We supply training aids to flying clubs' youth sections, schools and science museums.
They ask for a single-seat flight simulator whose open cockpit moves with the flight, and which volunteers can look after.

1. Quantity: 60 a year.
2. It carries one person of up to 100 kg. It gives heave, pitch and roll: at least 80 mm of total rise and fall, and at least 8° each way in pitch and in roll, each taken alone. It rises and sinks at 200 mm/s or more.
3. Supply: one 220 V, 16 A single-phase socket; at most 2,700 W.
4. It works, motion included, in a bay 2.0 m long and 1.9 m wide with 2.0 m of headroom. It weighs no more than 300 kg, and passes an 800 mm door after some spanner work.
5. Children step aboard from a portable step, so the cockpit floor is at most 500 mm up.
6. The public stands close by. Fingers must not reach the driving mechanism. Between cockpit and base 120 mm stays free for a foot (ISO 13854). Rider and attendant each have an emergency stop (ISO 13850), 600 to 1,700 mm above the floor. The cockpit must not drop when power fails.
7. A bystander may push sideways on the instrument panel with 300 N; it should give no more than 5 mm.
8. Indoor use, six hours a day, 250 days a year, for five years. Greasing and electrical checks are done with hand tools, with seat and screens in place.
9. It takes our stock bucket seat (four M8 screws on 320 × 240 mm) and three 22-inch monitors (VESA 100, M4; cases 299 mm high and 475 to 490 mm wide, as models change).
10. Works cost, bought parts included: 9,000 euros or less.
11. The maker is a general machine builder with its own welding, sheet and machining shops, and the usual suppliers of castings, mouldings, profiles, drives, electronics and upholstery.

The designer's answer:

**What has to be lifted**

The brief asks for three motions, so I want three drives. Six cylinders in a hexapod would add surge, sway and yaw, which nobody has asked for, and would double the motors, drives and screws under a 9,000 euro ceiling. Three upright cylinders under the cockpit give heave when they move together, and pitch and roll when they differ.

I estimate the cockpit at 136 kg. With the pilot that makes 236 kg, or 2.32 kN. Console and screens pull the centre of mass forward, to about 270 mm ahead of the base's middle. So two cylinders stand in front, at x = 240 and 350 apart, and one behind at x = −210. The front pair carries 2.32 × 480/450 = 2.47 kN, about 1.2 kN each, and the rear one pulls a little.

Pitch and roll turn about a point midway between front and rear. Ten degrees of pitch takes 225 × sin 10° = 39 mm of stroke, and ten of roll 175 × sin 10° = 30 mm. A stroke of ±50 covers both, and gives 100 mm of heave.

I weigh motors with cranks against ball screws. A 50 mm crank that moves at 250 mm/s turns at 48 rpm, so a 3,000 rpm motor needs a gearbox of about 60:1 with little backlash, three times over. A 16 × 5 ball screw does that reduction itself. With a 750 W servo of 2.4 N·m it gives 2.4 × 2π × 0.9/0.005 = 2.7 kN and 3,000/60 × 5 = 250 mm/s. A 10 mm lead would halve the thrust to 1.36 kN, which leaves little above 1.2 kN for acceleration.

| Axis | Needed to hold | Rated |
|---|---|---|
| Heave, on the front pair | 2.47 kN | 2 × 2.7 = 5.4 kN |
| Pitch | 2.32 × 0.255 = 0.59 kN·m | 2 × 2.7 × 0.225 = 1.2 kN·m |
| Roll, pilot 100 mm off centre | 0.1 kN·m | 2 × 2.7 × 0.175 = 0.94 kN·m |

Lifting at full speed takes 236 × 9.81 × 0.25 = 580 W, so one 16 A socket is enough. The drives' power limits hold the peaks to 2,700 W.

**Keeping the deck low**

The 500 mm step decides the cylinder's shape. A motor in line with the screw would replace a 46 mm belt case by 160 mm of motor, and my deck at 447 would rise to about 560. So the motor stands beside the barrel, and a 15 mm belt on two 26-tooth pulleys joins them.

Two more choices save height. The lower hinges stand on pads let in between the base tubes, 50 mm lower than pads laid on top. The upper joints hang from a 15 mm plate that sits on risers above the deck beams, hidden in the plinth under the seat.

Each cylinder stands on a cross hinge and ends in an M16 rod end, rated at 23 kN against a peak thrust of 8.1 kN. Its 16 mm pins see 8,100/(2 × 201) = 20 MPa in shear. Magnetic switches trip 1 mm past the stroke, and rubber buffers follow 3 mm later.

**Stopping sway and yaw**

Three cylinders hinged at both ends would fall over sideways. A chromed 40 mm post therefore slides in a fixed column and carries a gimbal under the platform. The post is 315 long, so at the top of the stroke its foot still reaches 12 mm below the lower bush.

A round post can turn. A push of 300 N on the instrument panel, 805 mm ahead of the post, makes 242 N·m. A key at the post's 20 mm radius would take 12 kN and still have to slide. Instead a two-link rocker joins post head and base, with bushes 84 mm apart. They take 242/0.084 = 2.9 kN, or 2,900/(16 × 20) = 9 MPa.

**Frames, skins and how they are made**

The mass limit leaves room for steel, which is cheap to buy and weld. The base is 50 × 50 × 3 tube. The upper frame is mostly 60 × 40 × 3 tube inside one hoop of 42 × 3, which runs round the deck and rises into both console uprights. The hoop is bent over a mandrel, since its tight corners have a radius of only 65. The deck's nose is 880 ahead of the base's middle and the front feet only 450, so two curved legs reach the floor about 1,150 ahead. Legs, attendant's stop and monitor mount are bolted on, so that they come off for the door.

At 60 a year, moulds for the covers would not pay. They are 2 mm sheet, laser cut and folded, with welded corners. The cylinders' clevises, belt cases, thrust blocks and heads come to 180 a year of each. Castings would need patterns and then the same boring, so I mill them from aluminium. The barrel is the exception: keyways, switch slot and screw ports run its whole length, so it is an extrusion, 180 × 0.171 = 31 m a year.

Yoke, throttle quadrant, pedals and gauges are bought consumer units with USB, which saves their development. The outer monitors turn in by 31°, and their slots take cases up to 495 wide.

**Cables, stops and service**

Motors and drives stay in the base, so only five leads cross to the cockpit: mains, earth, stop circuit, motion switch and USB. They hang in two slack loops inside the bellows and end in couplings. Most of them run on inside the hoop.

Either stop button has the drives ramp down. After 0.3 s a relay cuts their torque and the brakes' supply, without the controller. Each 3.2 N·m brake holds at least 3.2 × 2π/0.005 = 4.0 kN.

We weld and coat the base first, fit the electrics tray, pin guide and cylinders in the open, then lower cover and bellows over them. The upper frame lands on five dowels and is screwed down from above. Deck, plinth, seat, pedals and console follow. For service the cockpit is parked at mid height, where the grease ways line up, four screws come out and the cover slides up 160 mm, until sprung plungers catch it. Drives, board and grease nipples are then within reach. A belt change still needs the cylinder on the bench.

**Against the brief**

- Motion: open until the foot gap's stopping path is known. As drawn it is 100 mm, ±10° and 250 mm/s, of which at least 80 mm and 8° have to be left. Together, pitch and roll reach only about 6.4° each.
- Payload of 100 kg: met on a plain strip sum. The thrust is enough, but the platform plate's front wings are my weak spot: at 10 mm thick they would see 94 MPa at rated thrust and 94 × 3 = 282 MPa at the 8.1 kN peak, past the yield point of 235. So the plate is 15 mm thick. That brings the peak to 94 × 3 × (10/15)² = 125 MPa and costs 5 kg; the wings are still to be load tested.
- Supply: met, by the drives' limits. Of 2,700 W, console (374 W) and 24 V supply (150 W) leave them over 2,100, and lifting takes 580.
- Bay: met only up to ±10°, at about 1.75 × 1.74 × 1.80 m of 2.0 × 1.9 × 2.0 with the widest monitors. The cylinders allow about 16° of roll, which sweeps over 1.9 m, so the controller has to stop at 10°; the model has no such limit yet.
- Mass: met on estimate, at 256 kg of 300.
- Door: met, at 718 mm of 800 with legs, attendant's stop and the whole monitor mount off.
- Step: met, at 447 mm of 500, and 497 at the top of the stroke.
- Fingers: met. Bellows and skirt close the mechanism in, and the bellows' top ring runs out to within about 3 mm of the hoop. A ring that ended over the bellows would leave 52 mm at the rear, enough for a hand to reach up and over it to the mechanism.
- Foot gap: missed if the controller fails. The controller raises the platform wherever a tilt would close the gap, and 5 mm higher than the plain sum of the tilts asks. Without these 5 mm only about 116 would stay free in full pitch at the lowest height that it allows; with them it is 121. If the controller fails, the gap can close to about 35 mm, so a safety-rated monitor with its own sensors on the three cylinders has to stop the drives while 120 mm is still free. Its stopping path, and the tilt that this costs, have to be worked out.
- Stops: met. The rider's button is at about 690 mm and, within ±10°, never below 600; the attendant's is at about 975.
- Power failure: missed with a broken belt. While the belts are whole, the brakes hold the cockpit. But they sit on the motors, so a broken belt would still let its cylinder sink. Each screw therefore needs a brake of its own that a belt break sets at once; where it fits has to be worked out, since the deck has only 3 mm to spare at the top of the stroke.
- Side push: to be tested. I expect about 3 mm of free play at the console. That leaves 2 of the 5 mm for the give of rocker, frame and console, which has to be worked out first.
- Life: at a mean 1.8 kN and 50 mm/s, the 13.5 kN screw lasts (13.5/1.8)³ × 5 = 2,100 km against 1,350 needed. Bushes and bearings are to be tested, and the fatigue of the frames' welds is still to be calculated.
- Service: to be tested. The right front cylinder's grease nipple faces inward, so it takes a long hose on the grease gun.
- Seat and monitors: met, with four M8 screws on 320 × 240 mm, and VESA 100 with M4 for cases 299 high and up to 495 wide.
- Cost: not costed; parts and hours must be priced before release. Three drives instead of six, stock tube, folded sheet and bought controls serve it.

Two tight spots remain. Opposed strokes at full speed end in the rubber, and with cylinders on opposite buffers the mechanism passes the upper frame by less than 4 mm, on estimate. Both stay open: the controller must slow each cylinder ahead of its end, and the buffers' energy and this clearance need a proper calculation.

The model that follows has neither the foot gap's monitor nor the screws' own brakes nor the 10° limit yet; all three have to be in before release.

design.py (build123d, millimetres) builds the pieces and their assembly, and ends with product, the parts list, where each made piece names the folder of its shop programs. Its other words: bodies: what moves as one, the first standing still; joins: how the copies of a body hold; joints: a tree, each at 0 in the pose drawn; loops: pins that close a linkage; couples: gears, screws, belts and cables; springs: their two ends; cables: drawn only; order: each copy with the way it comes from, and how far; show: about six seconds of the product at work; slings: cloth or cord fast to two bodies; carries: the load of its use; yearly: how many are made in a year; spec: the ratings, loads, sizes and flows of such a product; drives: what moves each axis; tools: tool points with their payload; tolerances: datums, sizes and fits that matter, by piece. Part 1 of 5:

FILE: design.py
"""Single-seat flight simulator on a three-cylinder motion platform (heave, pitch, roll).

x points forward, y to the pilot's left, z up; the origin is on the floor under the middle of the base.
"""
import functools
import math
from collections import defaultdict

from build123d import *


# ---------------------------------------------------------------- sheet and threads
SHEET, BEND_R = 2, 2
PLATE = 10
PITCH = {3: 0.5, 4: 0.7, 5: 0.8, 6: 1, 8: 1.25, 10: 1.5, 12: 1.75, 16: 2}
CORE = {3: 2.5, 4: 3.3, 5: 4.2, 6: 5, 8: 6.8, 10: 8.5, 12: 10.2, 16: 14}
CLEAR = {3: 3.4, 4: 4.5, 5: 5.5, 6: 6.6, 8: 9, 10: 11, 12: 13.5}
LEAD_IN = 0.5
EDGE_BREAK = 0.3  # on the cut edges of sheet that a hand meets
CLINCH = {3: (4.2, 6.3, 1.5), 4: (5.4, 7.9, 2), 6: (8.7, 11, 4)}  # self-clinching nuts in sheet: hole, body, height
WELD_HOLE, WELD_BUSH_L, WELD_PLAY = 12, 9, 0.1  # M6 bushes, welded flush into the walls of tubes
EARTH_D, EARTH_STUD_L, TAG_REACH = 4, 10, 14  # earth studs and their ring terminals

# ---------------------------------------------------------------- base cover
BASE_L, BASE_W = 1020, 712
SKIRT_Z, COVER_Z = 6, 200
COVER_CHAMFER, COVER_R = 45, 25
SEAM = 0.3  # the corner seams of cover and plinth are welded and dressed flush, but drawn open
FAN_XS, FAN_Z, FAN_SIZE, FAN_PITCH, FAN_DEPTH = (-250, -80), 104, 80, 71.5, 25
VENT, VENT_PITCH, VENT_COUNT = (50, 6), 12, 14  # air outlet in the front wall
STIFFENER_X, STIFFENER_L = -350, 600  # under the wide rear ledge
COVER_EARTH = (-140, 126)  # on the front wall
SERVICE_LIFT = 160  # the cover latches so far up

# ---------------------------------------------------------------- switch panel in the left skirt
SWITCH_PANEL_X, SWITCH_PANEL_Z, SWITCH_PANEL_T, SWITCH_PANEL_LAP = (120, 330), (10, 150), 3, 8
SWITCH_PANEL_Y, MAINS_Z = BASE_W / 2 - SHEET - 1, 100
INLET_X, INLET_CUT, INLET_PITCH = 162, (32, 24), 42  # IEC 60320 C20
INLET_SCREWS = [(INLET_X + s * INLET_PITCH / 2, MAINS_Z) for s in (-1, 1)]
BREAKER_X, BREAKER_SIZE, BREAKER_RAIL_L, BREAKER_POSTS = 262, (36, 70), 70, (-26, 26)
GEAR_L, NOSE_W = 80, 45  # DIN 43880 case
SWITCH_PANEL_EARTH = (INLET_X, 70)

# ---------------------------------------------------------------- emergency stops (ISO 13850: 600 to 1700 above the floor)
STATION, STATION_BASE, STATION_H, STATION_WALL, STATION_HOLE = 68, 27, 53, 2.5, 13
STATION_SCREWS = [(-27, -20), (27, 20)]
PILOT_STOP = (-20, 328, 600)  # beside the pilot's left hip
BRACKET_W, BRACKET_T, BRACKET_FOOT, BRACKET_LEAD_Z = 70, 4, 456, 487
BRACKET_SCREWS = [(PILOT_STOP[0] + x, z) for x in (-22, 22) for z in (468, 506)]
STAND_X, STAND_Y, STAND_TOP, STAND_PLATE_T = 45, 800, 880, 3  # the attendant's stands clear of all that moves
STAND_FLANGE, STAND_PAD_H, STAND_SCREW_X, STAND_LEAD_Y = (110, 50), 40, 40, 338
GLAND_D, GLAND_PITCH, GLAND_THREAD = 12, 1.5, 8

# ---------------------------------------------------------------- bellows
BELLOWS_X, BELLOWS_L, BELLOWS_W = 33, 708, 568
FOLD_DEPTH, HALF_FOLDS, CLOTH = 36, 9, 1
CLAMP_W, CLAMP_T, CLAMP_SET = 12, 4, 26  # set so far in from the creases, it clears the cylinders on opposite buffers
HEM = CLAMP_SET + CLAMP_W
CLAMP_L, CLAMP_B = BELLOWS_L - 2 * CLAMP_SET - CLAMP_W, BELLOWS_W - 2 * CLAMP_SET - CLAMP_W  # between screw lines
CLAMP_ALONG, CLAMP_ACROSS = (-220, 0, 220), (-160, 160)
CLAMP_SCREWS = [(x, s * CLAMP_B / 2) for x in CLAMP_ALONG for s in (-1, 1)] + [(s * CLAMP_L / 2, y) for y in CLAMP_ACROSS for s in (-1, 1)]
OPENING_L, OPENING_W = CLAMP_L - CLAMP_W, CLAMP_B - CLAMP_W

# ---------------------------------------------------------------- axes
FRONT_X, REAR_X, PAIR_Y = 240, -210, 175  # cylinders
POST_X = (FRONT_X + REAR_X) / 2
PIVOT_Z = 460  # gimbal and rod ends
STROKE = 100
TRIP, RUN_OUT, SQUEEZE = 1, 4, 4  # past each end of the stroke a switch opens, then a buffer is met, which gives so much
FOOT_GAP, GAP_SPARE = 120, 5  # the spare makes up for what the plain sum of the tilts leaves out
CYLINDERS = {"left": (FRONT_X, PAIR_Y, 180), "right": (FRONT_X, -PAIR_Y, 180), "rear": (REAR_X, 0, 0)}  # x, y, way the motor lies

# ---------------------------------------------------------------- base frame
SQUARE, TUBE_WALL, TUBE_R = 50, 3, 5
FRAME_Z = 30
FRAME_TOP = FRAME_Z + SQUARE / 2
BAY = PAIR_Y - SQUARE  # between neighbouring tubes
SPINE_Y, RAIL_Y = PAIR_Y / 2, 3 * PAIR_Y / 2
RAIL_L, SPINE_L, CROSS_L = 960, 568, 2 * RAIL_Y - SQUARE
FOOT_X, FOOT_Y, FOOT_BAR_W, FOOT_BAR_L = 450, 320, 60, 690
PAD_L, PAD_TOP = 80, 15
POST_PAD_X, POST_PAD_W, POST_PAD_HOLE = (-60, 165), 200, 46
PILLAR, PILLAR_Y, PILLAR_H = (25, 45), 225, COVER_Z - SHEET - FRAME_TOP - PLATE  # the cover lies on four pillars
PILLAR_BORE, PILLAR_MOUTH, SLIDER_D, SLIDER_L = 18, 22, 16, 190  # its sliders run in them
PLUNGER_D, PLUNGER_PITCH, PLUNGER_THREAD, PLUNGER_PIN = 12, 1.5, 20, 6  # a plunger springs out under each lifted slider
PLUNGER_Y, PLUNGER_Z = PILLAR_BORE / 2 + PLUNGER_THREAD, COVER_Z - SHEET - SLIDER_L + SERVICE_LIFT - PLUNGER_PIN / 2
EAR_W, EAR_Y, EAR_THREAD, COVER_SCREW_Z = 24, 296, 10, FRAME_TOP + PLATE / 2  # it is screwed to the foot bars from the front and the left
TRAY_SCREW_X = 205
TRAY_L, TRAY_W = 830, 650
TRAY_TOP = FRAME_TOP + SHEET
SOCKET_X, SOCKET_L, SOCKET_BOLTS = BELLOWS_X + SPINE_L / 2 + SQUARE, 130, (35, 95)

# ---------------------------------------------------------------- floor legs and hoop
TUBE_D = 42
LEG_Y, LEG_PLAY = 165, (SQUARE - TUBE_D) / 2 - TUBE_WALL  # the bolts draw it into the outer lower corner of its socket
LEG_Z = FRAME_Z - LEG_PLAY
LEG_START, LEG_STRAIGHT, LEG_R, LEG_ANGLE = 4, 139, 760, 60
SLEEVE_HOLE = 16  # sleeves across the leg take the bolts' pull
HOOP_Y, HOOP_Z, HOOP_REAR, UPRIGHT_X, UPRIGHT_TOP = 290, 423, -398, 1055, 1208
HOOP_CORNER_R, HOOP_RISE_R = 65, 190
UPRIGHT_BOLTS = (975, 1170)
CONSOLE_SCREWS = [(s * HOOP_Y, z) for s in (-1, 1) for z in UPRIGHT_BOLTS]
HARNESS_HOLE, HARNESS_X, HARNESS_Z, PEDAL_LEAD_X = 24, 60, 1070, 740

# ---------------------------------------------------------------- deck, plinth and upper frame
DECK_T = 3
DECK_UNDER = HOOP_Z + TUBE_D / 2
DECK_Z = DECK_UNDER + DECK_T
DECK_X, DECK_W, DECK_R = (HOOP_REAR - 2, 880), 2 * HOOP_Y + 4, HOOP_CORNER_R + 2  # its rim lies on the hoop
DECK_WINDOW = ((-266, 276), 500)
PLINTH_X, PLINTH_W, PLINTH_H = (-249, 247), 568, 77  # top face; its ends slope at 45 degrees
PLINTH_Z, PLINTH_LIFT = DECK_Z + PLINTH_H, 0.5  # the slopes end so far above the deck
BEAM_W, BEAM_H, BEAM_Y = 60, 40, 94
BEAM_Z = DECK_UNDER - BEAM_H / 2
BEARER_XS, CRADLE = (396, 846), 14  # a cradle ends so far short of the hoop's centre line
DECK_SCREW_XS = (-290, 294)  # under the plinth
RISER_X = (-235, 250)
PLATFORM_Z, PLATFORM_T = DECK_UNDER + SQUARE, 15  # at 10 mm its wings would yield at peak thrust
PLATFORM_TOP = PLATFORM_Z + PLATFORM_T
PLATFORM_X, PLATFORM_W, WING_X, WING_W = (-245, 256), 300, 190, 420
RING_SHY, RING_T = 15, 3  # the ring carries the bellows; it ends so far short of the hoop's centre line, too close for a finger
SKIRT_RING_X, SKIRT_RING_W = (HOOP_REAR + RING_SHY, 391), 2 * (HOOP_Y - RING_SHY)
BELLOWS_TOP = DECK_UNDER - BEAM_H - RING_T
SEAT_BOLTS = [(x, y) for x in (-140, 180) for y in (-120, 120)]
BOSS_D, BOSS_H = 30, PLINTH_Z - SHEET - PLATFORM_TOP
PLATFORM_EARTH = (-30, 140)  # its terminal reaches past the plate's edge, where the lead comes up

# ---------------------------------------------------------------- cross hinges
PIN_D, PIN_PLAY, PIN_HEAD_D, PIN_HEAD_H, PIN_L = 16, 0.04, 22, 3, 58
GROOVE_D, GROOVE_W = 15.2, 1.1  # DIN 471 groove, 16 x 1
BUSH_D, BUSH_L, BUSH_FLANGE_D, BUSH_FLANGE = 20, 12, 24, 2
BUSH_PRESS, WRAP_PRESS = 0.05, 0.08  # oversize of solid and of wrapped bushes in their seats
EYE_W, EYE_R = 26, 18
FORK_GAP, FORK_W = EYE_W + 2 * BUSH_FLANGE + 0.4, 54
PIN_GRIP = FORK_W + 0.3
HINGE_H = PLATFORM_Z - PIVOT_Z
BLOCK_L, BLOCK_T, BLOCK_FOOT, BLOCK_Y, BLOCK_SCREW_X = 72, 16, 15, 33, 27
CROSS_D, CROSS_BODY, CROSS_L_ALL = 36, 45.6, 80
FOOT_PIVOT_Z = PAD_TOP + HINGE_H
CLEVIS_ROOT, CLEVIS_H = 21, 31
FORK_ROOT, FORK_BASE, FORK_SCREW_Y, ROD_FORK_W = HINGE_H - PLATE, 60, 21, FORK_W - 2 * BUSH_FLANGE
ROD_END_BALL_W, ROD_END_L, BALL_PLAY = 21, 56, 0.2
FORK_BUSH_L, FORK_BUSH_BORE = (ROD_FORK_W - ROD_END_BALL_W - BALL_PLAY) / 2, 16.05
DOWEL_D, DOWEL_L, DOWEL_SEAT, DOWEL_HOLE = 8, 20, 7.98, 8.1

# ---------------------------------------------------------------- wide hinges of gimbal and rocker, which hold all yaw
WIDE_EYE, WIDE_FORK, WIDE_FLOAT, LONG_BUSH_L = 64, 106, 0.1, 20  # the bushes' middles are 84 apart
WIDE_GAP = WIDE_EYE + 2 * BUSH_FLANGE + WIDE_FLOAT
WIDE_PIN_D, WIDE_PIN_L, WAIST_D, WAIST_L = PIN_D - 0.03, 104, 14, 9  # a set screw on its waist locks each pin in its eye
GIMBAL_D, GIMBAL_BLOCK_T, GIMBAL_SHOULDER, GIMBAL_SCREW_X, GIMBAL_THREAD = 70, LONG_BUSH_L - BUSH_FLANGE, 22, 24, 13
GIMBAL_BLOCK_Y = (WIDE_GAP + GIMBAL_BLOCK_T) / 2

# ---------------------------------------------------------------- electric cylinder, heights above its lower pivot
BODY, BODY_R, TIE = 76, 8, 30
TIES = [(x, y) for x in (-TIE, TIE) for y in (-TIE, TIE)]
BELT_C, PULLEY_TEETH, BELT_PITCH, BELT_W = 85, 26, 5, 15
PULLEY_Z, PULLEY_L, PULLEY_HUB = CLEVIS_H + 10, 28, 8
CASE_Z, CASE_H, CASE_W, CASE_ROOF, BELT_ROOM = CLEVIS_H, 46, 80, 7, 50
BELT_ROOM_X = (-1, BELT_C + 3)
CASE_X = (-BODY / 2, BELT_C + CASE_W / 2)
CASE_TOP = CASE_Z + CASE_H
LID_SCREWS = [(BELT_C + x, y) for x in (-32, 32) for y in (-32, 32)]
MOTOR_FLANGE, MOTOR_PILOT, MOTOR_PCD, MOTOR_SHAFT, MOTOR_L = 80, 70, 90, 19, 160  # 80 frame servo
MOTOR_SCREWS = [(MOTOR_PCD / 2 * math.cos(math.radians(a)), MOTOR_PCD / 2 * math.sin(math.radians(a))) for a in (45, 135, 225, 315)]
BELT_TAKE_UP, PILOT_DEPTH, SHAFT_HOLE, KEY_HOLE = 2, 3.5, 30, 6
BEARING_BORE, BEARING_D, BEARING_W, BEARING_SINK, BEARING_CLEAR = 12, 32, 10, 2, 26  # 7201
BEARING_Z, SHIM = CASE_TOP - BEARING_SINK, 0.5
THRUST_H, SPIGOT_H, SCREW_HOLE, BEARING_RELIEF, BUFFER_SINK = 22, 9, 18, 1, 2
BORE_D, BARREL_WALL, BARREL_THREAD, NIPPLE_THREAD = 54, 6, 18, 7.5
BREATHER_D, BREATHER_THREAD, BREATHER_FLATS, BREATHER_H, BREATHER_DROP = 6, 5, 10, 4, 18
SPIGOT_D = BORE_D - 0.4
KEYWAY_W, KEYWAY_R, SLOT_W, SLOT_DEPTH, RIB_W = 8, 31, 6.2, 6, 16
BARREL_Z = CASE_TOP + THRUST_H
ROD_D, ROD_BUSH_D, ROD_BUSH_L, WIPER_D, WIPER_H, HEAD_CLEAR = 35, 39, 20, 43, 5, 36
SCREW_D, SCREW_LEAD = 16, 5
NUT_D, NUT_L, NUT_FLANGE_D, NUT_FLANGE, NUT_PCD = 28, 50, 48, 10, 38  # DIN 69051 nut, 16 x 5
NUT_SCREWS = [(NUT_PCD / 2 * math.cos(math.radians(a)), NUT_PCD / 2 * math.sin(math.radians(a))) for a in (0, 45, 135, 180, 225, 315)]
LOW_BUFFER, HIGH_BUFFER = (46, 22, 8), (48, 37, 8)  # outside, inside, thick
BUFFER_SEAT_D, BUFFER_Z = LOW_BUFFER[0] + 0.4, BARREL_Z + SPIGOT_H - BUFFER_SINK
PISTON_T, PISTON_PLAY, PISTON_RECESS, PISTON_SINK, GREASE_WAY = 8, 0.4, 2, (10, 3), 3  # the screws' heads are sunk in it
PISTON_R, PISTON_Z = (BORE_D - PISTON_PLAY) / 2, BUFFER_Z + LOW_BUFFER[2] + RUN_OUT + STROKE / 2
MAGNET, MAGNET_SEAT, MAGNET_H, SWITCH_WINDOW = (4, 3), (4.1, 3.3), (PISTON_T - PISTON_RECESS) / 2, 12
MAGNET_Z, NUT_Z = PISTON_Z + MAGNET_H, PISTON_Z + PISTON_T - PISTON_RECESS
SWITCH_ZS = [MAGNET_Z + s * (STROKE / 2 + TRIP + SWITCH_WINDOW / 2) for s in (-1, 1)]
OVERRUN = STROKE / 2 + RUN_OUT + SQUEEZE
SCREW_TIP = NUT_Z + NUT_L + OVERRUN + 1  # the nut stays on its thread with the buffer squeezed
SCREW_L = round(SCREW_TIP - BEARING_Z - 2 * BEARING_W)
ROD_Z, ROD_L, ROD_FLANGE, ROD_SOCKET, ROD_BORE = NUT_Z + NUT_FLANGE, 190, 15, NUT_L - NUT_FLANGE + 1, 18
ROD_END_THREAD = 20
ROD_BORE_L = ROD_L - ROD_END_THREAD
HEAD_Z, HEAD_H = ROD_Z + ROD_FLANGE + STROKE / 2 + RUN_OUT + HIGH_BUFFER[2] + SPIGOT_H, 26
BARREL_L = HEAD_Z - BARREL_Z
CHROME = 0.015  # rods and post are drawn as ground; the plating brings their play to PIN_PLAY
ROD_GROUND = ROD_D - PIN_PLAY - 2 * CHROME
LOCK_NUT_H = 7
COLLAR_D, COLLAR_BORE, COLLAR_L = 18, 12.1, BEARING_Z - PULLEY_Z - PULLEY_L
MOTOR_TORQUE, MOTOR_PEAK, MOTOR_RPM, SCREW_EFFICIENCY = 2.4, 7.2, 3000, 0.9

# ---------------------------------------------------------------- guide post and rocker
POST_D, POST_L, POST_BUSH_D, POST_BUSH_L = 40, 315, 44, 40
POST_GROUND = POST_D - PIN_PLAY - 2 * CHROME
COLUMN_Z, COLUMN_D, COLUMN_BORE, COLUMN_L, COLUMN_SEAT = FRAME_TOP + 2 * PLATE, 60, 42, 230, 160
FLANGE, FLANGE_SCREW = 100, 38
POST_HEAD_ROOT, POST_HEAD_H, POST_SOCKET, POST_SCREW_SEAT, ARM_ROOT_X = 34, 82, 20, 48, (36, 58)
ROCKER_X, ROCKER_DROP, LINK_L = 120, 118, 170
ROCKER_FOOT_SCREWS = [(a * 43, b * 28) for a in (-1, 1) for b in (-1, 1)]

# ---------------------------------------------------------------- console
CONSOLE_W, CONSOLE_Z, HOOD_R, FLOOR_R = 622, (923, 1311), 95, 25
VISOR_X, PANEL_X, BACK_X = 748, 820, UPRIGHT_X - TUBE_D / 2
VISOR_Z, VISOR_R = 1086, 62
FLOOR_SEAM_Z = 965
PANEL_T, BACK_T = 3, 4
PANEL_SCREW_Y, PANEL_SCREW_ZS, PANEL_SEAM_Y = 154, (1057, 1166, 1275), -165
ANGLE, ANGLE_T = 30, 4  # ribs and stiffener
DIAL_PITCH, DIAL_ZS = 84, (1123, 1207)  # as close as the standard's flanges allow
SIDE_DIAL_Y, SIDE_DIAL_ZS, DIAL_PLAY = 226, (1107, 1195), 0.6
BIG_DIAL, SMALL_DIAL = (79.4, 31.5, 82.6), (63.5, 28.5, 68)  # boss, half pitch of the screws, flange: 3 1/8 inch and 2 1/2 inch cases
DIALS = [*[(y, z, BIG_DIAL) for z in DIAL_ZS for y in (DIAL_PITCH, 0, -DIAL_PITCH)], (-SIDE_DIAL_Y, SIDE_DIAL_ZS[1], BIG_DIAL),
         *[(SIDE_DIAL_Y, z, SMALL_DIAL) for z in SIDE_DIAL_ZS]]
DIAL_HOLES = [(y + a * half, z + b * half) for y, z, (_, half, _) in DIALS for a in (-1, 1) for b in (-1, 1)]
DIAL_KNOBS = [(y, z - BIG_DIAL[1])
              for y, z in ((BIG_DIAL[1], DIAL_ZS[0]), (-BIG_DIAL[1], DIAL_ZS[0]), (-BIG_DIAL[1], DIAL_ZS[1]),
                           (BIG_DIAL[1] - DIAL_PITCH, DIAL_ZS[1]))]
LAMPS, TOGGLE = [(254, 1008), (226, 1008)], (266, 975)
SERVICE_W, SERVICE_Z, SERVICE_LAP = 200, (1150, 1270), 15  # rear opening
SERVICE_SCREWS = [(y, z) for y in (-107, 107) for z in (1165, 1255)]
SHELF_X, SHELF_W = (830, 1020), 250
YOKE_Z, YOKE_W, YOKE_H, YOKE_X, YOKE_BEVEL = 992, 272, (945, 1037), (712, 1000), 22
YOKE_SCREWS = [(x, y) for x in (860, 980) for y in (-95, 95)]
YOKE_FACE, YOKE_BOW, YOKE_SHAFT = 575, 700, 25
QUADRANT_Y, QUADRANT_W, QUADRANT_Z, QUADRANT_L = -243, 84, (924, 1027), 108
LEVER_X, LEVER_Z, LEVER_PITCH, LEVER_L = 788, 948, 27, 122
QUADRANT_SCREWS = [(QUADRANT_Y + y, z) for y, z in ((-22, 945), (22, 945), (0, 1008))]

# ---------------------------------------------------------------- monitors
SCREEN_X, SCREEN_Z, MONITOR_W, MONITOR_H, MONITOR_TURN = 967, 1483, 478, 299, 31
MONITOR_EDGE, MONITOR_DEPTH, PANE_W, PANE_H, PANE_ROOM = 14, 27, 474, 296, 1.1
VESA = [(u, v) for u in (-50, 50) for v in (-50, 50)]  # VESA MIS-D 100, M4
VESA_SLOT = 20  # the side monitors slide outward so far, for cases up to 495 wide
BAR_T, BAR_H, BAR_WING = 6, 130, 335
BAR_Y = MONITOR_W / 2 + MONITOR_DEPTH * math.tan(math.radians(MONITOR_TURN / 2))
MAST_D, MAST_WALL, MAST_Y, MAST_Z, MAST_BOLTS = 30, 2.5, 178, (1130, 1545), (1160, 1270)
MAST_X = BACK_X - BACK_T - MAST_D / 2
MAST_SCREWS = [(s * MAST_Y, z) for s in (-1, 1) for z in MAST_BOLTS]

# ---------------------------------------------------------------- rudder pedals
PEDAL_X, PEDAL_Y, PEDAL_TRAVEL = 921, 172, 50
PEDAL_BASE_X, PEDAL_RAIL_Y, PEDAL_BASE_H = (688, 1088), (114, 220), 27
HEEL_X, HEEL_Z, PEDAL_SLOPE = 858, 492, 36
PEDAL_REAR_SCREWS = [(704, s * y) for s in (-1, 1) for y in (134, 200)]
PEDAL_FRONT_SCREWS = [(BEARER_XS[1], s * 104) for s in (-1, 1)]
PEDAL_SCREWS, PEDAL_SCREW_SEAT = PEDAL_REAR_SCREWS + PEDAL_FRONT_SCREWS, 17
PEDAL_LEAD, PEDAL_RECESS = (PEDAL_LEAD_X - 30, -PEDAL_Y), 8
RUDDER_PIN_Y = 130
TOE_SPRING_X, TOE_SPRING_Z = HEEL_X + 50, (469, 535)

# ---------------------------------------------------------------- seat
# z, rear face x, its half width, front face x, wing tip x, half width over the wings
SEAT_BACK = [(525, -246, 168, -216, -212, 186), (546, -263, 198, -203, -200, 213), (600, -279, 227, -200, -205, 234),
             (660, -285, 240, -204, -219, 248),
             (730, -291, 242, -208, -199, 254), (830, -300, 239, -216, -152, 258), (900, -309, 236, -226, -159, 260),
             (1020, -333, 236, -246, -254, 248),
             (1080, -350, 236, -261, -236, 251), (1160, -370, 233, -278, -199, 257), (1212, -380, 220, -290, -236, 250),
             (1260, -382, 182, -296, -309, 190),
             (1290, -376, 157, -298, -313, 164), (1320, -370, 134, -296, -310, 141), (1375, -355, 100, -288, -294, 107),
             (1410, -340, 57, -298, -300, 68),
             (1428, -328, 20, -310, -312, 28)]
# x, underside z, crest of the bolster z, half width
SEAT_CUSHION = [(-196, 528, 610, 214), (-180, 524, 621, 228), (-85, 524, 635, 240), (15, 524, 668, 246), (145, 524, 708, 248),
                (240, 524, 714, 246),
                (305, 530, 702, 242), (335, 568, 684, 234), (348, 622, 660, 214)]
SEAT_PAD = [(-192, 598), (-80, 604), (35, 624), (186, 661), (280, 682), (322, 675), (343, 644), (338, 600)]
PAD_W, PAN_Z, PAN_FLOOR, SEAT_FOOT_H = 300, 562, 14, 1
HARNESS_SLOT = [(17, 1102), (92, 1096), (102, 1228), (56, 1256), (17, 1252)]
SEAT_TUBE_Y, SEAT_TUBE_Z = 70, 545
BACK_SEAM_ZS, CUSHION_SEAM_Z, STITCH = (560, 830, 1060, 1290), 568, 1.5

# ---------------------------------------------------------------- electrics on the tray
DRIVE_XS, DRIVE_Y, DRIVE_SIZE = (-335, -170, -5), 230, (150, 150, 55)
DRIVE_SCREWS = [(x, y) for x in (-20, 20) for y in (-83, 83)]
SUPPLY_AT, SUPPLY_SIZE = (-125, -240), (97, 159, 30)
SUPPLY_SCREWS = [(x, y) for x in (-38.5, 38.5) for y in (-58.5, 58.5)]
BOARD_AT, BOARD_SIZE, BOARD_R, BOARD_T, STANDOFF = (15, -185), (130, 90), 3, 1.6, 10
BOARD_SCREWS = [(x, y) for x in (-60, 60) for y in (-40, 40)]
FILTER_AT, FILTER_SCREWS = (385, 250), [(0, -42), (0, 48)]
DIN_X, DIN_L, DIN_SCREWS = 372, 250, (-117, 117)  # EN 60715 rail, 35 x 7.5
SWITCHGEAR = {"Contactor": (75, 45, 84), "Safety relay": (10, 45, 100), "Terminal block": (-68, 62, 42)}  # y, width, height
# plugs on the controller board, from its middle
BOARD_PLUGS = {"24 V": (-56, 20), "host": (-53, -14), "right drive": (-38, 36), "rear drive": (-21, 36), "left drive": (-4, 36),
               "relay": (14, 36), "fan 1": (30, 36), "fan 2": (42, 36), "panel": (-36, -36)}
LOOP_X, LOOP_TOP_X = {1: -87.5, -1: -63}, -36  # the harness loops: their clips on the left and on the right, and their couplings
CLIP_POST, CLIP_D, CLIP_RISE, CLIP_TAB = 70, 12, 9, 15  # it grips the four leads of the left loop
LEAD_CLIP_D, LEAD_CLIP_RISE = 4, 4  # the right loop is the USB lead alone
LOOP_CLIPS = {1: ("Harness clip", CLIP_RISE), -1: ("Lead clip", LEAD_CLIP_RISE)}
COUPLING_D, COUPLING_L = 26, 90
LOOP_Z, LOOP_BOW = (TRAY_TOP + CLIP_POST, HOOP_Z - 6), 145  # the loops' clips and couplings, and how far they swing out to the rear
LOOP_Y = BEAM_Y + BEAM_W / 2 + CLIP_POST + CLIP_RISE

# ---------------------------------------------------------------- electrics on the console's back wall, by y and z
COMPUTER_AT, COMPUTER_SIZE = (0, 1025), (190, 180, 70)  # outside, with its ports and power button in reach
COMPUTER_SCREWS = [(x, y) for x in (-103, 103) for y in (-72, 72)]
STRIP_AT, STRIP_SIZE, STRIP_SCREWS, OUTLET_PITCH = (205, 1040), (50, 200, 45), [(0, -108), (0, 108)], 32  # outside; IEC 60320 C13 outlets
HUB_AT, HUB_SIZE, HUB_SCREWS, PORT_PITCH = (-230, 1050), (60, 150, 32), [(0, -83), (0, 83)], 18  # inside
CONSOLE_EARTH, WALL_HOLES = (150, 950), [(-145, 1100), (145, 1100)]
LEAD_CLIPS = [(s * MAST_Y + 45, 1285) for s in (-1, 1)]  # the monitors' leads rise behind the posts

X, Y, Z = Vector(1, 0, 0), Vector(0, 1, 0), Vector(0, 0, 1)
CUT = Mode.SUBTRACT
LOW = (Align.CENTER, Align.CENTER, Align.MIN)


# ================================================================ features
def span(size, middle=0):
    return middle - size / 2, middle + size / 2


def block(x, y, z, mode=Mode.ADD):
    """A box between the limits x, y and z."""
    with Locations((sum(x) / 2, sum(y) / 2, sum(z) / 2)):
        Box(abs(x[1] - x[0]), abs(y[1] - y[0]), abs(z[1] - z[0]), mode=mode)


def pins(d, starts, way, length, mode=Mode.ADD):
    """Cylinders from each start along way."""
    with Locations(*[Plane(origin=start, z_dir=way) for start in starts]):
        Cylinder(d / 2, length, align=LOW, mode=mode)


def holes(d, starts, way, depth):
    pins(d, starts, way, depth, CUT)


def drill_depth(d, thread):
    """Full-diameter depth of the core hole under a blind thread."""
    return thread + 2 * PITCH[d]


def tapped(d, starts, way, thread):
    """Blind threads, with their deeper core holes."""
    holes(d, starts, way, thread)
    holes(CORE[d], starts, way, drill_depth(d, thread))


def lead_ins(d, starts, way):
    """Chamfers at the mouths of bores."""
    with Locations(*[Plane(origin=start, z_dir=way) for start in starts]):
        Cone(d / 2 + LEAD_IN, d / 2, LEAD_IN, align=LOW, mode=CUT)


def level(points, z=0):
    return [(x, y, z) for x, y in points]


def shifted(points, at):
    return [(at[0] + x, at[1] + y) for x, y in points]


def upright(points, x):
    return [(x, y, z) for y, z in points]


def outline(plane, points, radius=0):
    """A closed outline on a plane, with all corners rounded alike."""
    with BuildSketch(plane) as sketch:
        Polygon(*points, align=None)
        if radius:
            fillet(sketch.vertices(), radius)
    return sketch.sketch


def prism(axis, points, limits, radius=0, mode=Mode.ADD):
    """An outline drawn across axis ("x": y, z; "y": x, z; "z": x, y), extruded between two limits."""
    plane, way = {"x": (Plane.YZ, X), "y": (Plane.XZ, Y), "z": (Plane.XY, Z)}[axis]
    extrude(outline(plane.offset(limits[0] * plane.z_dir.dot(way)), points, radius), amount=limits[1] - limits[0], dir=way, mode=mode)


def turned(profile, mode=Mode.ADD):
    """Revolves (radius, z) points about z."""
    revolve(outline(Plane.XZ, profile), Axis.Z, mode=mode)


def mirrored(half):
    """An outline that is symmetric about its second axis."""
    return half + [(-u, v) for u, v in reversed(half)]


def bent_section(plane, points, thick, inside):
    """Section of bent sheet. points follow one face; the sheet lies on their left; inside is the bend radius."""
    face = [Vector(*p) for p in points]
    ways = [(b - a).normalized() for a, b in zip(face, face[1:])]
    lefts = [Z.cross(w) for w in ways]
    sides = []
    for depth in (0, thick):
        edges, last = [], face[0] + lefts[0] * depth
        for corner, a, b, left_a, left_b in zip(face[1:], ways, ways[1:], lefts, lefts[1:]):
            hand = math.copysign(1, a.cross(b).Z)
            radius = inside + (thick - depth if hand > 0 else depth)
            tip = corner + (left_a + left_b) * (depth / (1 + left_a.dot(left_b)))
            back = radius * math.tan(math.radians(a.get_angle(b)) / 2)
            edges += [Edge.make_line(last, tip - a * back), Edge.make_tangent_arc(tip - a * back, a, tip + b * back)]
            last = tip + b * back
        sides += edges + [Edge.make_line(last, face[-1] + lefts[-1] * depth)]
    ends = [Edge.make_line(face[k], face[k] + lefts[k] * thick) for k in (0, -1)]
    return plane * Face(Wire(sides + ends))


def even_rows(rows, count):
    """Rows at even steps, on curves that pass through the given ones and never overshoot them."""
    steps = [math.hypot(b[0] - a[0], max(abs(v - u) for u, v in zip(a[1:], b[1:]))) for a, b in zip(rows, rows[1:])]
    rates = [[(v - u) / h for u, v in zip(a, b)] for a, b, h in zip(rows, rows[1:], steps)]
    slopes = [rates[0], *([2 * p * q / (p + q) if p * q > 0 else 0 for p, q in zip(a, b)] for a, b in zip(rates, rates[1:])), rates[-1]]
    out = []
    for i in range(count):
        s, k = i * sum(steps) / (count - 1), 0
        while k < len(steps) - 1 and s > steps[k]:
            s, k = s - steps[k], k + 1
        t, h = s / steps[k], steps[k]
        out.append([(1 + 2 * t) * (1 - t) ** 2 * a + t * (1 - t) ** 2 * h * p + t * t * (3 - 2 * t) * b + t * t * (t - 1) * h * q
                    for a, b, p, q in zip(rows[k], rows[k + 1], slopes[k], slopes[k + 1])])
    return out


def soft_section(corners):
    """A smooth closed curve inside a polygon."""
    c = [Vector(*p) for p in corners]
    points = [(c[k - 1] + c[k] * 4 + c[(k + 1) % len(c)]) / 6 for k in range(len(c))]
    return Wire([Edge.make_spline(points, periodic=True, parameters=list(range(len(c) + 1)))])


def box_tube(width, height, length):
    """Hollow section along x, about its middle."""
    with BuildPart() as tube:
        with BuildSketch(Plane.YZ):
            RectangleRounded(width, height, TUBE_R)
            RectangleRounded(width - 2 * TUBE_WALL, height - 2 * TUBE_WALL, TUBE_R - TUBE_WALL, mode=CUT)
        extrude(amount=length / 2, both=True)
    return tube.part


def angle_bar(length):
    """Equal angle along z, its corner on the axis."""
    with BuildPart() as bar:
        with BuildSketch():
            Polygon((0, 0), (ANGLE, 0), (ANGLE, ANGLE_T), (ANGLE_T, ANGLE_T), (ANGLE_T, ANGLE), (0, ANGLE), align=None)
        extrude(amount=length)
    return bar.part


def ring(outside, inside, height):
    with BuildPart() as part:
        with BuildSketch():
            Circle(outside / 2)
            Circle(inside / 2, mode=CUT)
        extrude(amount=height)
    return part.part


# ================================================================ base cover, bellows and legs
COVER_SETBACK = (BEND_R + SHEET) * math.tan(math.radians(22.5))
COVER_KNEE = COVER_Z - COVER_CHAMFER
CORNER_KNEE = COVER_KNEE - SHEET * math.tan(math.radians(22.5)) - 1
FAN_SCREWS = [(a * FAN_PITCH / 2, b * FAN_PITCH / 2) for a in (-1, 1) for b in (-1, 1)]


def cover_side(reach, half):
    """Chamfer and skirt of one side of the cover, facing +y at reach from the middle, half as long to each side."""
    top = reach - COVER_CHAMFER
    lean, slope = math.sqrt(0.5), COVER_CHAMFER * math.sqrt(2)
    flange = Plane(origin=(0, top, COVER_Z), x_dir=X, z_dir=(0, lean, lean))
    mitre = lambda down: half - COVER_CHAMFER + (down - SHEET) * lean - SEAM
    inner = COVER_R - SHEET
    rim = lambda turn: (half - COVER_R - SEAM + inner * math.sin(math.radians(turn)),
                        slope - SHEET * math.tan(math.radians(22.5)) - inner * (1 - math.cos(math.radians(turn))) / lean)
    edge = [(half - COVER_CHAMFER - COVER_SETBACK - SHEET, 0), (half - COVER_CHAMFER - COVER_SETBACK - SHEET, 2 * COVER_SETBACK),
            (mitre(3 * COVER_SETBACK), 3 * COVER_SETBACK),
            rim(45), rim(33), rim(20), (half - COVER_R, slope - 1.5 * COVER_SETBACK)]
    with BuildPart() as side:
        extrude(bent_section(Plane.YZ, [(reach, SKIRT_Z), (reach, COVER_KNEE), (top, COVER_Z), (top - 10, COVER_Z)], SHEET, BEND_R),
                amount=half, both=True)
        keep = outline(flange, mirrored([(edge[0][0], -20)] + edge[1:] + [(half - COVER_R, 300)]))
        extrude(keep, amount=200, both=True, mode=Mode.INTERSECT)
    return side.part


def make_base_cover():
    with BuildPart() as cover:
        with BuildSketch(Plane.XY.offset(COVER_Z)):
            Rectangle(BASE_L - 2 * (COVER_CHAMFER + COVER_SETBACK + SHEET), BASE_W - 2 * (COVER_CHAMFER + COVER_SETBACK + SHEET))
        extrude(amount=-SHEET)
        for turn in (0, 180):
            add(cover_side(BASE_W / 2, BASE_L / 2), rotation=(0, 0, turn))
            add(cover_side(BASE_L / 2, BASE_W / 2), rotation=(0, 0, turn + 90))
        with BuildSketch(Plane.XY.offset(COVER_Z)), Locations((BELLOWS_X, 0)):  # inside the bellows
            RectangleRounded(OPENING_L, OPENING_W, 6)
            with Locations(*CLAMP_SCREWS):
                Circle(CLEAR[4] / 2)
        extrude(amount=-SHEET, mode=CUT)
        with BuildSketch(Plane.YZ.offset(BASE_L / 2)):  # front: notches for the legs, air outlet, screws and earth stud
            with Locations((-LEG_Y, SKIRT_Z), (LEG_Y, SKIRT_Z)):
                SlotCenterToCenter(2 * (LEG_Z - SKIRT_Z), TUBE_D + 4, rotation=90)
            with Locations((0, FAN_Z)), GridLocations(VENT_PITCH, 0, VENT_COUNT, 1):
                SlotOverall(*VENT, rotation=90)
            with Locations((-EAR_Y, COVER_SCREW_Z), (EAR_Y, COVER_SCREW_Z)):
                Circle(CLEAR[6] / 2)
            with Locations(COVER_EARTH):
                Circle(EARTH_D / 2)
        extrude(amount=-SHEET, mode=CUT)
        with BuildSketch(Plane.XZ.offset(-BASE_W / 2)):  # left: fan grilles, notches for stand and switch panel, and screws
            with Locations(*[(x, FAN_Z) for x in FAN_XS]):
                for rise, length in ((-27, 44), (-18, 62), (-9, 70), (0, 72), (9, 70), (18, 62), (27, 44)):
                    with Locations((0, rise)):
                        SlotOverall(length, 6)
                with Locations(*FAN_SCREWS):
                    Circle(CLEAR[4] / 2)
            with Locations((STAND_X, SKIRT_Z)):
                SlotCenterToCenter(2 * (LEG_Z - SKIRT_Z), TUBE_D + 4, rotation=90)
            with Locations((sum(SWITCH_PANEL_X) / 2, 0)):
                RectangleRounded(SWITCH_PANEL_X[1] - SWITCH_PANEL_X[0] - 2 * SWITCH_PANEL_LAP, 2 * (SWITCH_PANEL_Z[1] - 2 * SWITCH_PANEL_LAP), 6)
            with Locations((-FOOT_X, COVER_SCREW_Z), (FOOT_X, COVER_SCREW_Z)):
                Circle(CLEAR[6] / 2)
        extrude(amount=SHEET, mode=CUT)
    return cover.part


def make_cover_corner():
    """Quarter round that closes a corner of the skirt; its tip rises to the mitre of the chamfers."""
    inner = COVER_R - SHEET
    with BuildPart() as blank:
        Cylinder(inner, COVER_Z, align=LOW)
        block((0, COVER_R), (0, COVER_R), (SKIRT_Z, COVER_Z), Mode.INTERSECT)
        for axis in "xy":
            prism(axis, [(0, CORNER_KNEE + inner), (COVER_R, CORNER_KNEE - SHEET), (COVER_R, COVER_Z), (0, COVER_Z)], (0, COVER_R),
                  mode=CUT)
    with BuildPart() as corner:
        thicken(blank.faces().filter_by(GeomType.CYLINDER)[0], amount=SHEET)
    return corner.part


def make_cover_stiffener():
    return angle_bar(STIFFENER_L)


def make_cover_slider():
    with BuildPart() as slider:
        Cylinder(SLIDER_D / 2, SLIDER_L, align=LOW)
    return slider.part


def make_switch_panel():
    """Welded to the left rail; it closes the notch in the skirt and stays when the cover is lifted."""
    (rear, front), (low, top), thick = SWITCH_PANEL_X, SWITCH_PANEL_Z, SWITCH_PANEL_T
    with BuildPart() as panel:
        extrude(bent_section(Plane.YZ.offset(rear), [(RAIL_Y + SQUARE / 2, low), (SWITCH_PANEL_Y, low), (SWITCH_PANEL_Y, top)], thick, thick),
                amount=front - rear, dir=X)
        with BuildSketch(Plane.XZ.offset(-SWITCH_PANEL_Y)):
            with Locations((INLET_X, MAINS_Z)):
                RectangleRounded(*INLET_CUT, 2)
            with Locations((BREAKER_X, MAINS_Z)):
                RectangleRounded(NOSE_W + 1, BREAKER_SIZE[0] + 1, 1)
                with Locations(*[(0, z) for z in BREAKER_POSTS]):
                    Circle(CLEAR[6] / 2)
            for d, places in ((3, INLET_SCREWS), (EARTH_D, [SWITCH_PANEL_EARTH])):
                with Locations(*places):
                    Circle(d / 2)
        extrude(amount=thick, mode=CUT)
    return panel.part


PANEL_TURN = 45  # a panel is drawn askew, with its mitres along x and y


def pleats(reach):
    """Section of a side of the bellows that faces +y at reach from the middle."""
    rise, hem = (BELLOWS_TOP - COVER_Z) / HALF_FOLDS, reach - HEM
    over = 2.5  # the crease is rounded, so the corner of its two faces lies further out
    folds = [(reach - FOLD_DEPTH - 1 if k % 2 else reach + over, COVER_Z + k * rise) for k in range(1, HALF_FOLDS)]
    return bent_section(Plane.YZ, [(hem, COVER_Z), (reach + 3 * over, COVER_Z), *folds, (reach - CLAMP_SET + 3, BELLOWS_TOP),
                                   (hem, BELLOWS_TOP)], CLOTH, CLOTH)


def hem_holes(reach, screws, z):
    return [(Rot(0, 0, -PANEL_TURN) * Pos(x, reach - HEM + CLAMP_W / 2, z)).position for x in screws]


def bellows_panel(reach, half, screws):
    mitre = (reach - half) * math.sin(math.radians(PANEL_TURN))
    with BuildPart() as panel:
        extrude(Rot(0, 0, -PANEL_TURN) * pleats(reach), amount=half + 10, both=True)
        block((mitre, BELLOWS_L), (mitre, BELLOWS_L), (COVER_Z - 1, BELLOWS_TOP + 1), Mode.INTERSECT)
        for z in (COVER_Z, BELLOWS_TOP - CLOTH):
            holes(CLEAR[4], hem_holes(reach, screws, z), Z, CLOTH)
    return panel.part


def make_bellows_side():
    return bellows_panel(BELLOWS_W / 2, BELLOWS_L / 2, CLAMP_ALONG)


def make_bellows_end():
    return bellows_panel(BELLOWS_L / 2, BELLOWS_W / 2, CLAMP_ACROSS)


def make_clamp_frame():
    """Lies inside a hem of the bellows."""
    with BuildPart() as frame:
        with BuildSketch():
            RectangleRounded(CLAMP_L + CLAMP_W, CLAMP_B + CLAMP_W, 6)
            RectangleRounded(OPENING_L, OPENING_W, 6, mode=CUT)
            with Locations(*CLAMP_SCREWS):
                Circle(4 / 2, mode=CUT)
        extrude(amount=CLAMP_T)
    return frame.part


def make_floor_leg():
    with BuildPart() as leg:
        with BuildLine() as path:
            Line((0, 0), (LEG_STRAIGHT, 0))
            JernArc((LEG_STRAIGHT, 0), (1, 0), LEG_R, LEG_ANGLE)
        with BuildSketch(Plane.YZ):
            Circle(TUBE_D / 2)
            Circle(TUBE_D / 2 - TUBE_WALL, mode=CUT)
        sweep(path=path.line)
        holes(SLEEVE_HOLE, [(x - LEG_START, -TUBE_D, 0) for x in SOCKET_BOLTS], Y, 2 * TUBE_D)
    return leg.part


# ================================================================ mounts of the emergency stops
STAND_ROOT = RAIL_Y + SQUARE / 2 + 2 * PLATE
STAND_RUN, STAND_RISE = STAND_Y - STAND_ROOT - HOOP_CORNER_R, STAND_TOP - LEG_Z - HOOP_CORNER_R
STAND_SCREWS = [(s * STAND_SCREW_X, 0) for s in (-1, 1)]


def make_stop_stand():
    """Runs out along x over the floor and rises; the stop's lead lies inside it."""
    with BuildPart() as stand:
        with BuildLine(Plane.XZ) as path:
            Line((0, 0), (STAND_RUN, 0))
            JernArc((STAND_RUN, 0), (1, 0), HOOP_CORNER_R, 90)
            Line((STAND_RUN + HOOP_CORNER_R, HOOP_CORNER_R), (STAND_RUN + HOOP_CORNER_R, HOOP_CORNER_R + STAND_RISE))
        with BuildSketch(Plane.YZ):
            Circle(TUBE_D / 2)
            Circle(TUBE_D / 2 - TUBE_WALL, mode=CUT)
        sweep(path=path.line)
        holes(HARNESS_HOLE, [(STAND_LEAD_Y - STAND_ROOT, 0, 0)], Z, TUBE_D)
    return stand.part


def stand_flange(high, hole):
    with BuildPart() as flange:
        with BuildSketch():
            RectangleRounded(STAND_FLANGE[0], high, 5)
            with Locations(*STAND_SCREWS):
                Circle(hole / 2, mode=CUT)
        extrude(amount=PLATE)
    return flange.part


def make_stand_pad():
    return stand_flange(STAND_PAD_H, 10)


def make_stand_flange():
    return stand_flange(STAND_FLANGE[1], CLEAR[10])


def make_stand_plate():
    """Its hole is wider than the station's, whose plastic rim keeps the lead off the steel."""
    with BuildPart() as plate:
        with BuildSketch():
            RectangleRounded(STATION, STATION, 5)
            Circle(HARNESS_HOLE / 2, mode=CUT)
            with Locations(*STATION_SCREWS):
                Circle(4 / 2, mode=CUT)
        extrude(amount=STAND_PLATE_T)
    return plate.part


def make_stop_bracket():
    """On the plinth's left cheek."""
    (x, y, top), cheek = PILOT_STOP, PLINTH_W / 2
    with BuildPart() as bracket:
        extrude(bent_section(Plane.YZ.offset(x), [(y + STATION / 2, top), (cheek, top), (cheek, BRACKET_FOOT)], BRACKET_T, BRACKET_T),
                amount=BRACKET_W / 2, both=True)
        holes(CLEAR[6], [(u, cheek, z) for u, z in BRACKET_SCREWS], Y, BRACKET_T)
        holes(GLAND_D, [(x, cheek, BRACKET_LEAD_Z)], Y, BRACKET_T)
        holes(GLAND_D, [PILOT_STOP], -Z, BRACKET_T)
        holes(4, level(shifted(STATION_SCREWS, PILOT_STOP), top), -Z, BRACKET_T)
    return bracket.part


# ================================================================ hoop, deck and plinth
def make_hoop():
    """One tube round the deck that rises into both uprights; the harness runs inside it."""
    with BuildPart() as hoop:
        bends = []
        for side in (-1, 1):
            y = side * HOOP_Y
            bends += [Edge.make_line((UPRIGHT_X, y, UPRIGHT_TOP), (UPRIGHT_X, y, HOOP_Z + HOOP_RISE_R)),
                      Edge.make_tangent_arc((UPRIGHT_X, y, HOOP_Z + HOOP_RISE_R), -Z, (UPRIGHT_X - HOOP_RISE_R, y, HOOP_Z)),
                      Edge.make_line((UPRIGHT_X - HOOP_RISE_R, y, HOOP_Z), (HOOP_REAR + HOOP_CORNER_R, y, HOOP_Z)),
                      Edge.make_tangent_arc((HOOP_REAR + HOOP_CORNER_R, y, HOOP_Z), -X, (HOOP_REAR, y - side * HOOP_CORNER_R, HOOP_Z))]
        route = Wire(bends + [Edge.make_line((HOOP_REAR, HOOP_CORNER_R - HOOP_Y, HOOP_Z), (HOOP_REAR, HOOP_Y - HOOP_CORNER_R, HOOP_Z))])
        with BuildSketch(Plane(origin=route @ 0, z_dir=route % 0)):
            Circle(TUBE_D / 2)
            Circle(TUBE_D / 2 - TUBE_WALL, mode=CUT)
        sweep(path=route)
        for side in (-1, 1):  # bushes for the console, and harness holes
            y = side * HOOP_Y
            holes(WELD_HOLE, [(UPRIGHT_X, y, z) for z in UPRIGHT_BOLTS], -X, TUBE_D)
            holes(HARNESS_HOLE, [(UPRIGHT_X, y, HARNESS_Z)], -X, TUBE_D)
            holes(HARNESS_HOLE, [(HARNESS_X, y, HOOP_Z)], -side * Y, TUBE_D)
        holes(HARNESS_HOLE, [(PEDAL_LEAD_X, -HOOP_Y, HOOP_Z)], Y, TUBE_D)
    return hoop.part


DECK_SCREWS = [(x, s * BEAM_Y) for x in DECK_SCREW_XS for s in (-1, 1)]


def make_deck():
    with BuildPart() as deck:
        with BuildSketch() as plan:
            with Locations((sum(DECK_X) / 2, 0)):
                Rectangle(DECK_X[1] - DECK_X[0], DECK_W)
            fillet(plan.vertices().group_by(Axis.X)[0], DECK_R)
            fillet(plan.vertices().group_by(Axis.X)[-1], 24)
            with Locations((sum(DECK_WINDOW[0]) / 2, 0)):  # under the plinth
                RectangleRounded(DECK_WINDOW[0][1] - DECK_WINDOW[0][0], DECK_WINDOW[1], 20, mode=CUT)
            for d, places in ((CLINCH[6][0], PEDAL_REAR_SCREWS), (CLEAR[6], PEDAL_FRONT_SCREWS + DECK_SCREWS),
                              (HARNESS_HOLE, [PEDAL_LEAD])):
                with Locations(*places):
                    Circle(d / 2, mode=CUT)
        extrude(amount=DECK_T)
    return deck.part

def make_plinth():
    """Origin on the deck, where its cheeks stand."""
    rear, front = PLINTH_X
    foot = PLINTH_H - PLINTH_LIFT - SHEET * math.sqrt(0.5)
    inner = PLINTH_W / 2 - SHEET - BEND_R
    with BuildPart() as plinth:
        ends = bent_section(Plane.XZ, [(front + foot, PLINTH_H - foot), (front, PLINTH_H), (rear, PLINTH_H),
                                       (rear - foot, PLINTH_H - foot)], SHEET, BEND_R)
        extrude(ends, amount=inner, both=True)
        sides = bent_section(Plane.YZ.offset(rear + COVER_SETBACK + 1),
                             [(PLINTH_W / 2, 0), (PLINTH_W / 2, PLINTH_H), (-PLINTH_W / 2, PLINTH_H), (-PLINTH_W / 2, 0)], SHEET, BEND_R)
        extrude(sides, amount=front - rear - 2 * COVER_SETBACK - 2, dir=X)
        drop = SHEET + BEND_R + 1
        cheek = [(rear - PLINTH_H, 0), (front + PLINTH_H, 0), (front + drop, PLINTH_H - drop), (rear - drop, PLINTH_H - drop)]
        for side in (-1, 1):
            prism("y", cheek, span(SHEET, side * (PLINTH_W - SHEET) / 2))
            for x, way in ((rear, -1), (front, 1)):  # the slopes reach out to the cheeks, for the corner welds
                slope = Plane(origin=(x, 0, PLINTH_H), x_dir=(way, 0, -1), z_dir=(way, 0, 1))
                wide = side * (PLINTH_W / 2 - SHEET - PLINTH_LIFT)
                extrude(outline(slope, [(drop, 0), (foot * math.sqrt(2), 0), (foot * math.sqrt(2), wide), (drop, wide)]), amount=SHEET,
                        dir=-slope.z_dir)
        holes(CLEAR[10], level(SEAT_BOLTS, PLINTH_H), -Z, SHEET)
        for d, places in ((CLINCH[6][0], BRACKET_SCREWS), (STATION_HOLE, [(PILOT_STOP[0], BRACKET_LEAD_Z)])):
            holes(d, [(x, PLINTH_W / 2, z - DECK_Z) for x, z in places], -Y, SHEET)
    return plinth.part


# ================================================================ seat, bought complete
@functools.cache
def seat_back_body():
    sections = []
    for z, rear, width, front, tip, over in even_rows(SEAT_BACK, 40):
        lip = min(over / 5, 46)
        bow = min(width / 30, (front - rear) / 6)
        half = [(rear + bow * 0.2, width * 0.5), (rear + bow * 0.8, width * 0.9), (rear + bow * 1.1, width * 1.02),
                (rear + bow + (tip - rear - bow) * 0.22, width + (over - width) * 0.55),
                (tip - (tip - rear) * 0.3, over * 1.005), (tip + 1, over), (tip + 2, over - lip), ((tip + front) / 2, over - 1.7 * lip),
                (front, over - 2.3 * lip), (front, (over - 2.3 * lip) / 2)]
        sections.append(soft_section([(rear, 0, z), *[(x, y, z) for x, y in half], (front, 0, z),
                                      *[(x, -y, z) for x, y in reversed(half)]]))
    return Solid.make_loft(sections)


def stitch_lines(body, z):
    """Narrow bands along the cover at height z, where its panels are sewn together."""
    bands = []
    for edge in section(body, Plane.XY.offset(z), mode=Mode.PRIVATE).edges():
        if edge.geom_type != GeomType.LINE and edge.length > 200:
            places = [(edge @ t, (edge % t).cross(Z)) for t in (0.005 + 0.99 * k / 150 for k in range(151))]
            inner, outer = (Edge.make_spline([p + across * (s * STITCH) for p, across in places]) for s in (-1, 1))
            bands.append(Face(Wire([inner, outer, *[Edge.make_line(inner @ end, outer @ end) for end in (0, 1)]])))
    return bands


def harness_slot(side, inset=0):
    with BuildSketch(Plane.YZ.offset(-450)) as slot:
        Polygon(*[(side * y, z) for y, z in HARNESS_SLOT][::side], align=None)
        fillet(slot.vertices().sort_by_distance((side * HARNESS_SLOT[3][0], HARNESS_SLOT[3][1]))[1:], 22)
        fillet(slot.vertices().sort_by_distance((side * HARNESS_SLOT[3][0], HARNESS_SLOT[3][1]))[0], 25)
        if inset:
            offset(amount=-inset)
    return slot.sketch


def make_seat_back():
    with BuildPart() as back:
        add(seat_back_body())
        for z in BACK_SEAM_ZS:
            extrude(stitch_lines(seat_back_body(), z), amount=STITCH, dir=Z, mode=CUT)
        for side in (-1, 1):
            extrude(harness_slot(side), amount=250, dir=X, mode=CUT)
        pins(20, [(-230, s * SEAT_TUBE_Y, SEAT_TUBE_Z) for s in (-1, 1)], X, 130)  # its frame runs on into the cushion
    return back.part


def slot_trim(side):
    with BuildPart() as trim:
        extrude(harness_slot(side), amount=250, dir=X)
        extrude(harness_slot(side, 7), amount=250, dir=X, mode=CUT)
        add(seat_back_body(), mode=Mode.INTERSECT)
    return trim.part


def make_left_slot_trim():
    return slot_trim(1)


def make_right_slot_trim():
    return slot_trim(-1)


def make_seat_cushion():
    sections = []
    for x, under, crest, width in even_rows(SEAT_CUSHION, 24):
        high, dip = crest - under, max(crest - 72, under + (crest - under) * 0.55)
        half = [(width * 0.4, under - 2), (width - 62, under - 2), (width - 36, under - 2), (width - 14, under + high * 0.2),
                (width + 3, under + high * 0.62), (width - 2, crest + 2),
                (width - 44, crest + 5), (PAD_W / 2 + 20, (crest + dip) / 2 - 6), (PAD_W / 2 - 20, dip - high * 0.1),
                (PAD_W / 4, dip - high * 0.1)]
        sections.append(soft_section([(x, 0, under - 2), *[(x, y, z) for y, z in half], (x, 0, dip - high * 0.1),
                                      *[(x, -y, z) for y, z in reversed(half)]]))
    with BuildPart() as cushion:
        add(Solid.make_loft(sections))
        extrude(stitch_lines(cushion.part, CUSHION_SEAM_Z), amount=STITCH, dir=Z, mode=CUT)
        block((-300, 400), span(600), (PLINTH_Z - 50, PLINTH_Z + SEAT_FOOT_H), CUT)
        pins(BOSS_D, level(SEAT_BOLTS, PLINTH_Z), Z, 5)  # its four feet stand over the bosses
        block((-300, 400), span(PAD_W), (PAN_Z, 800), CUT)
        holes(20, [(-230, s * SEAT_TUBE_Y, SEAT_TUBE_Z) for s in (-1, 1)], X, 130)
        holes(CLEAR[8], level(SEAT_BOLTS, PLINTH_Z), Z, 50)  # through its steel pan
        holes(22, level(SEAT_BOLTS, PLINTH_Z + PAN_FLOOR), Z, 50)
    return cushion.part


def make_seat_pad():
    with BuildPart() as pad:
        with BuildSketch(Plane.XZ):
            with BuildLine():
                Spline(*SEAT_PAD, (326, PAN_Z))
                Polyline((326, PAN_Z), (SEAT_PAD[0][0], PAN_Z), SEAT_PAD[0])
            make_face()
        extrude(amount=PAD_W / 2, both=True)
    return pad.part


# ================================================================ console
def console_face(plane, inset):
    """The console's outline seen from the seat, inset from its outer skin."""
    with BuildSketch(plane) as face:
        with Locations((0, sum(CONSOLE_Z) / 2)):
            Rectangle(CONSOLE_W - 2 * inset, CONSOLE_Z[1] - CONSOLE_Z[0] - 2 * inset)
        fillet(face.vertices().group_by(Axis.Y)[-1], HOOD_R - inset)
        fillet(face.vertices().group_by(Axis.Y)[0], FLOOR_R - inset)
    return face.sketch


def make_console_hood(edge=EDGE_BREAK):
    """edge is ground off the rims that a hand meets."""
    half, top = CONSOLE_W / 2, CONSOLE_Z[1]
    with BuildPart() as hood:
        arch = bent_section(Plane.YZ.offset(VISOR_X), [(half, FLOOR_SEAM_Z), (half, top), (-half, top), (-half, FLOOR_SEAM_Z)], SHEET,
                            HOOD_R - SHEET)
        extrude(arch, amount=BACK_X - VISOR_X, dir=X)
        with BuildSketch(Plane.XZ):  # the cheeks end above the controls
            Polygon((VISOR_X, FLOOR_SEAM_Z), (PANEL_X, FLOOR_SEAM_Z), (PANEL_X, VISOR_Z), (VISOR_X + VISOR_R, VISOR_Z),
                    (VISOR_X, VISOR_Z + VISOR_R), align=None)
            with Locations((VISOR_X + VISOR_R, VISOR_Z + VISOR_R)):
                Circle(VISOR_R, mode=CUT)
        extrude(amount=half, both=True, mode=CUT)
        if edge:
            rims = [e for e in hood.edges() if e.length > SHEET + 1]
            front = [e for e in rims if e.bounding_box().max.X < PANEL_X + 1]
            back = [e for e in rims if e.center().X > BACK_X - 1 and e.distance_to((BACK_X, 0, top)) < 1]
            chamfer(front + back, edge)
        with BuildSketch(Plane.XY.offset(top)):  # notches for the monitor posts
            with Locations((BACK_X, -MAST_Y), (BACK_X, MAST_Y)):
                SlotCenterToCenter(2 * (BACK_X - MAST_X), MAST_D + 2)
        extrude(amount=-SHEET, mode=CUT)
    return hood.part


def make_console_floor():
    half, low = CONSOLE_W / 2, CONSOLE_Z[0]
    with BuildPart() as floor:
        trough = bent_section(Plane.YZ.offset(PANEL_X), [(-half, FLOOR_SEAM_Z), (-half, low), (half, low), (half, FLOOR_SEAM_Z)], SHEET,
                              FLOOR_R - SHEET)
        extrude(trough, amount=BACK_X - PANEL_X, dir=X)
        holes(14, level(YOKE_SCREWS, low), Z, SHEET)  # way in for the yoke's screws
    return floor.part
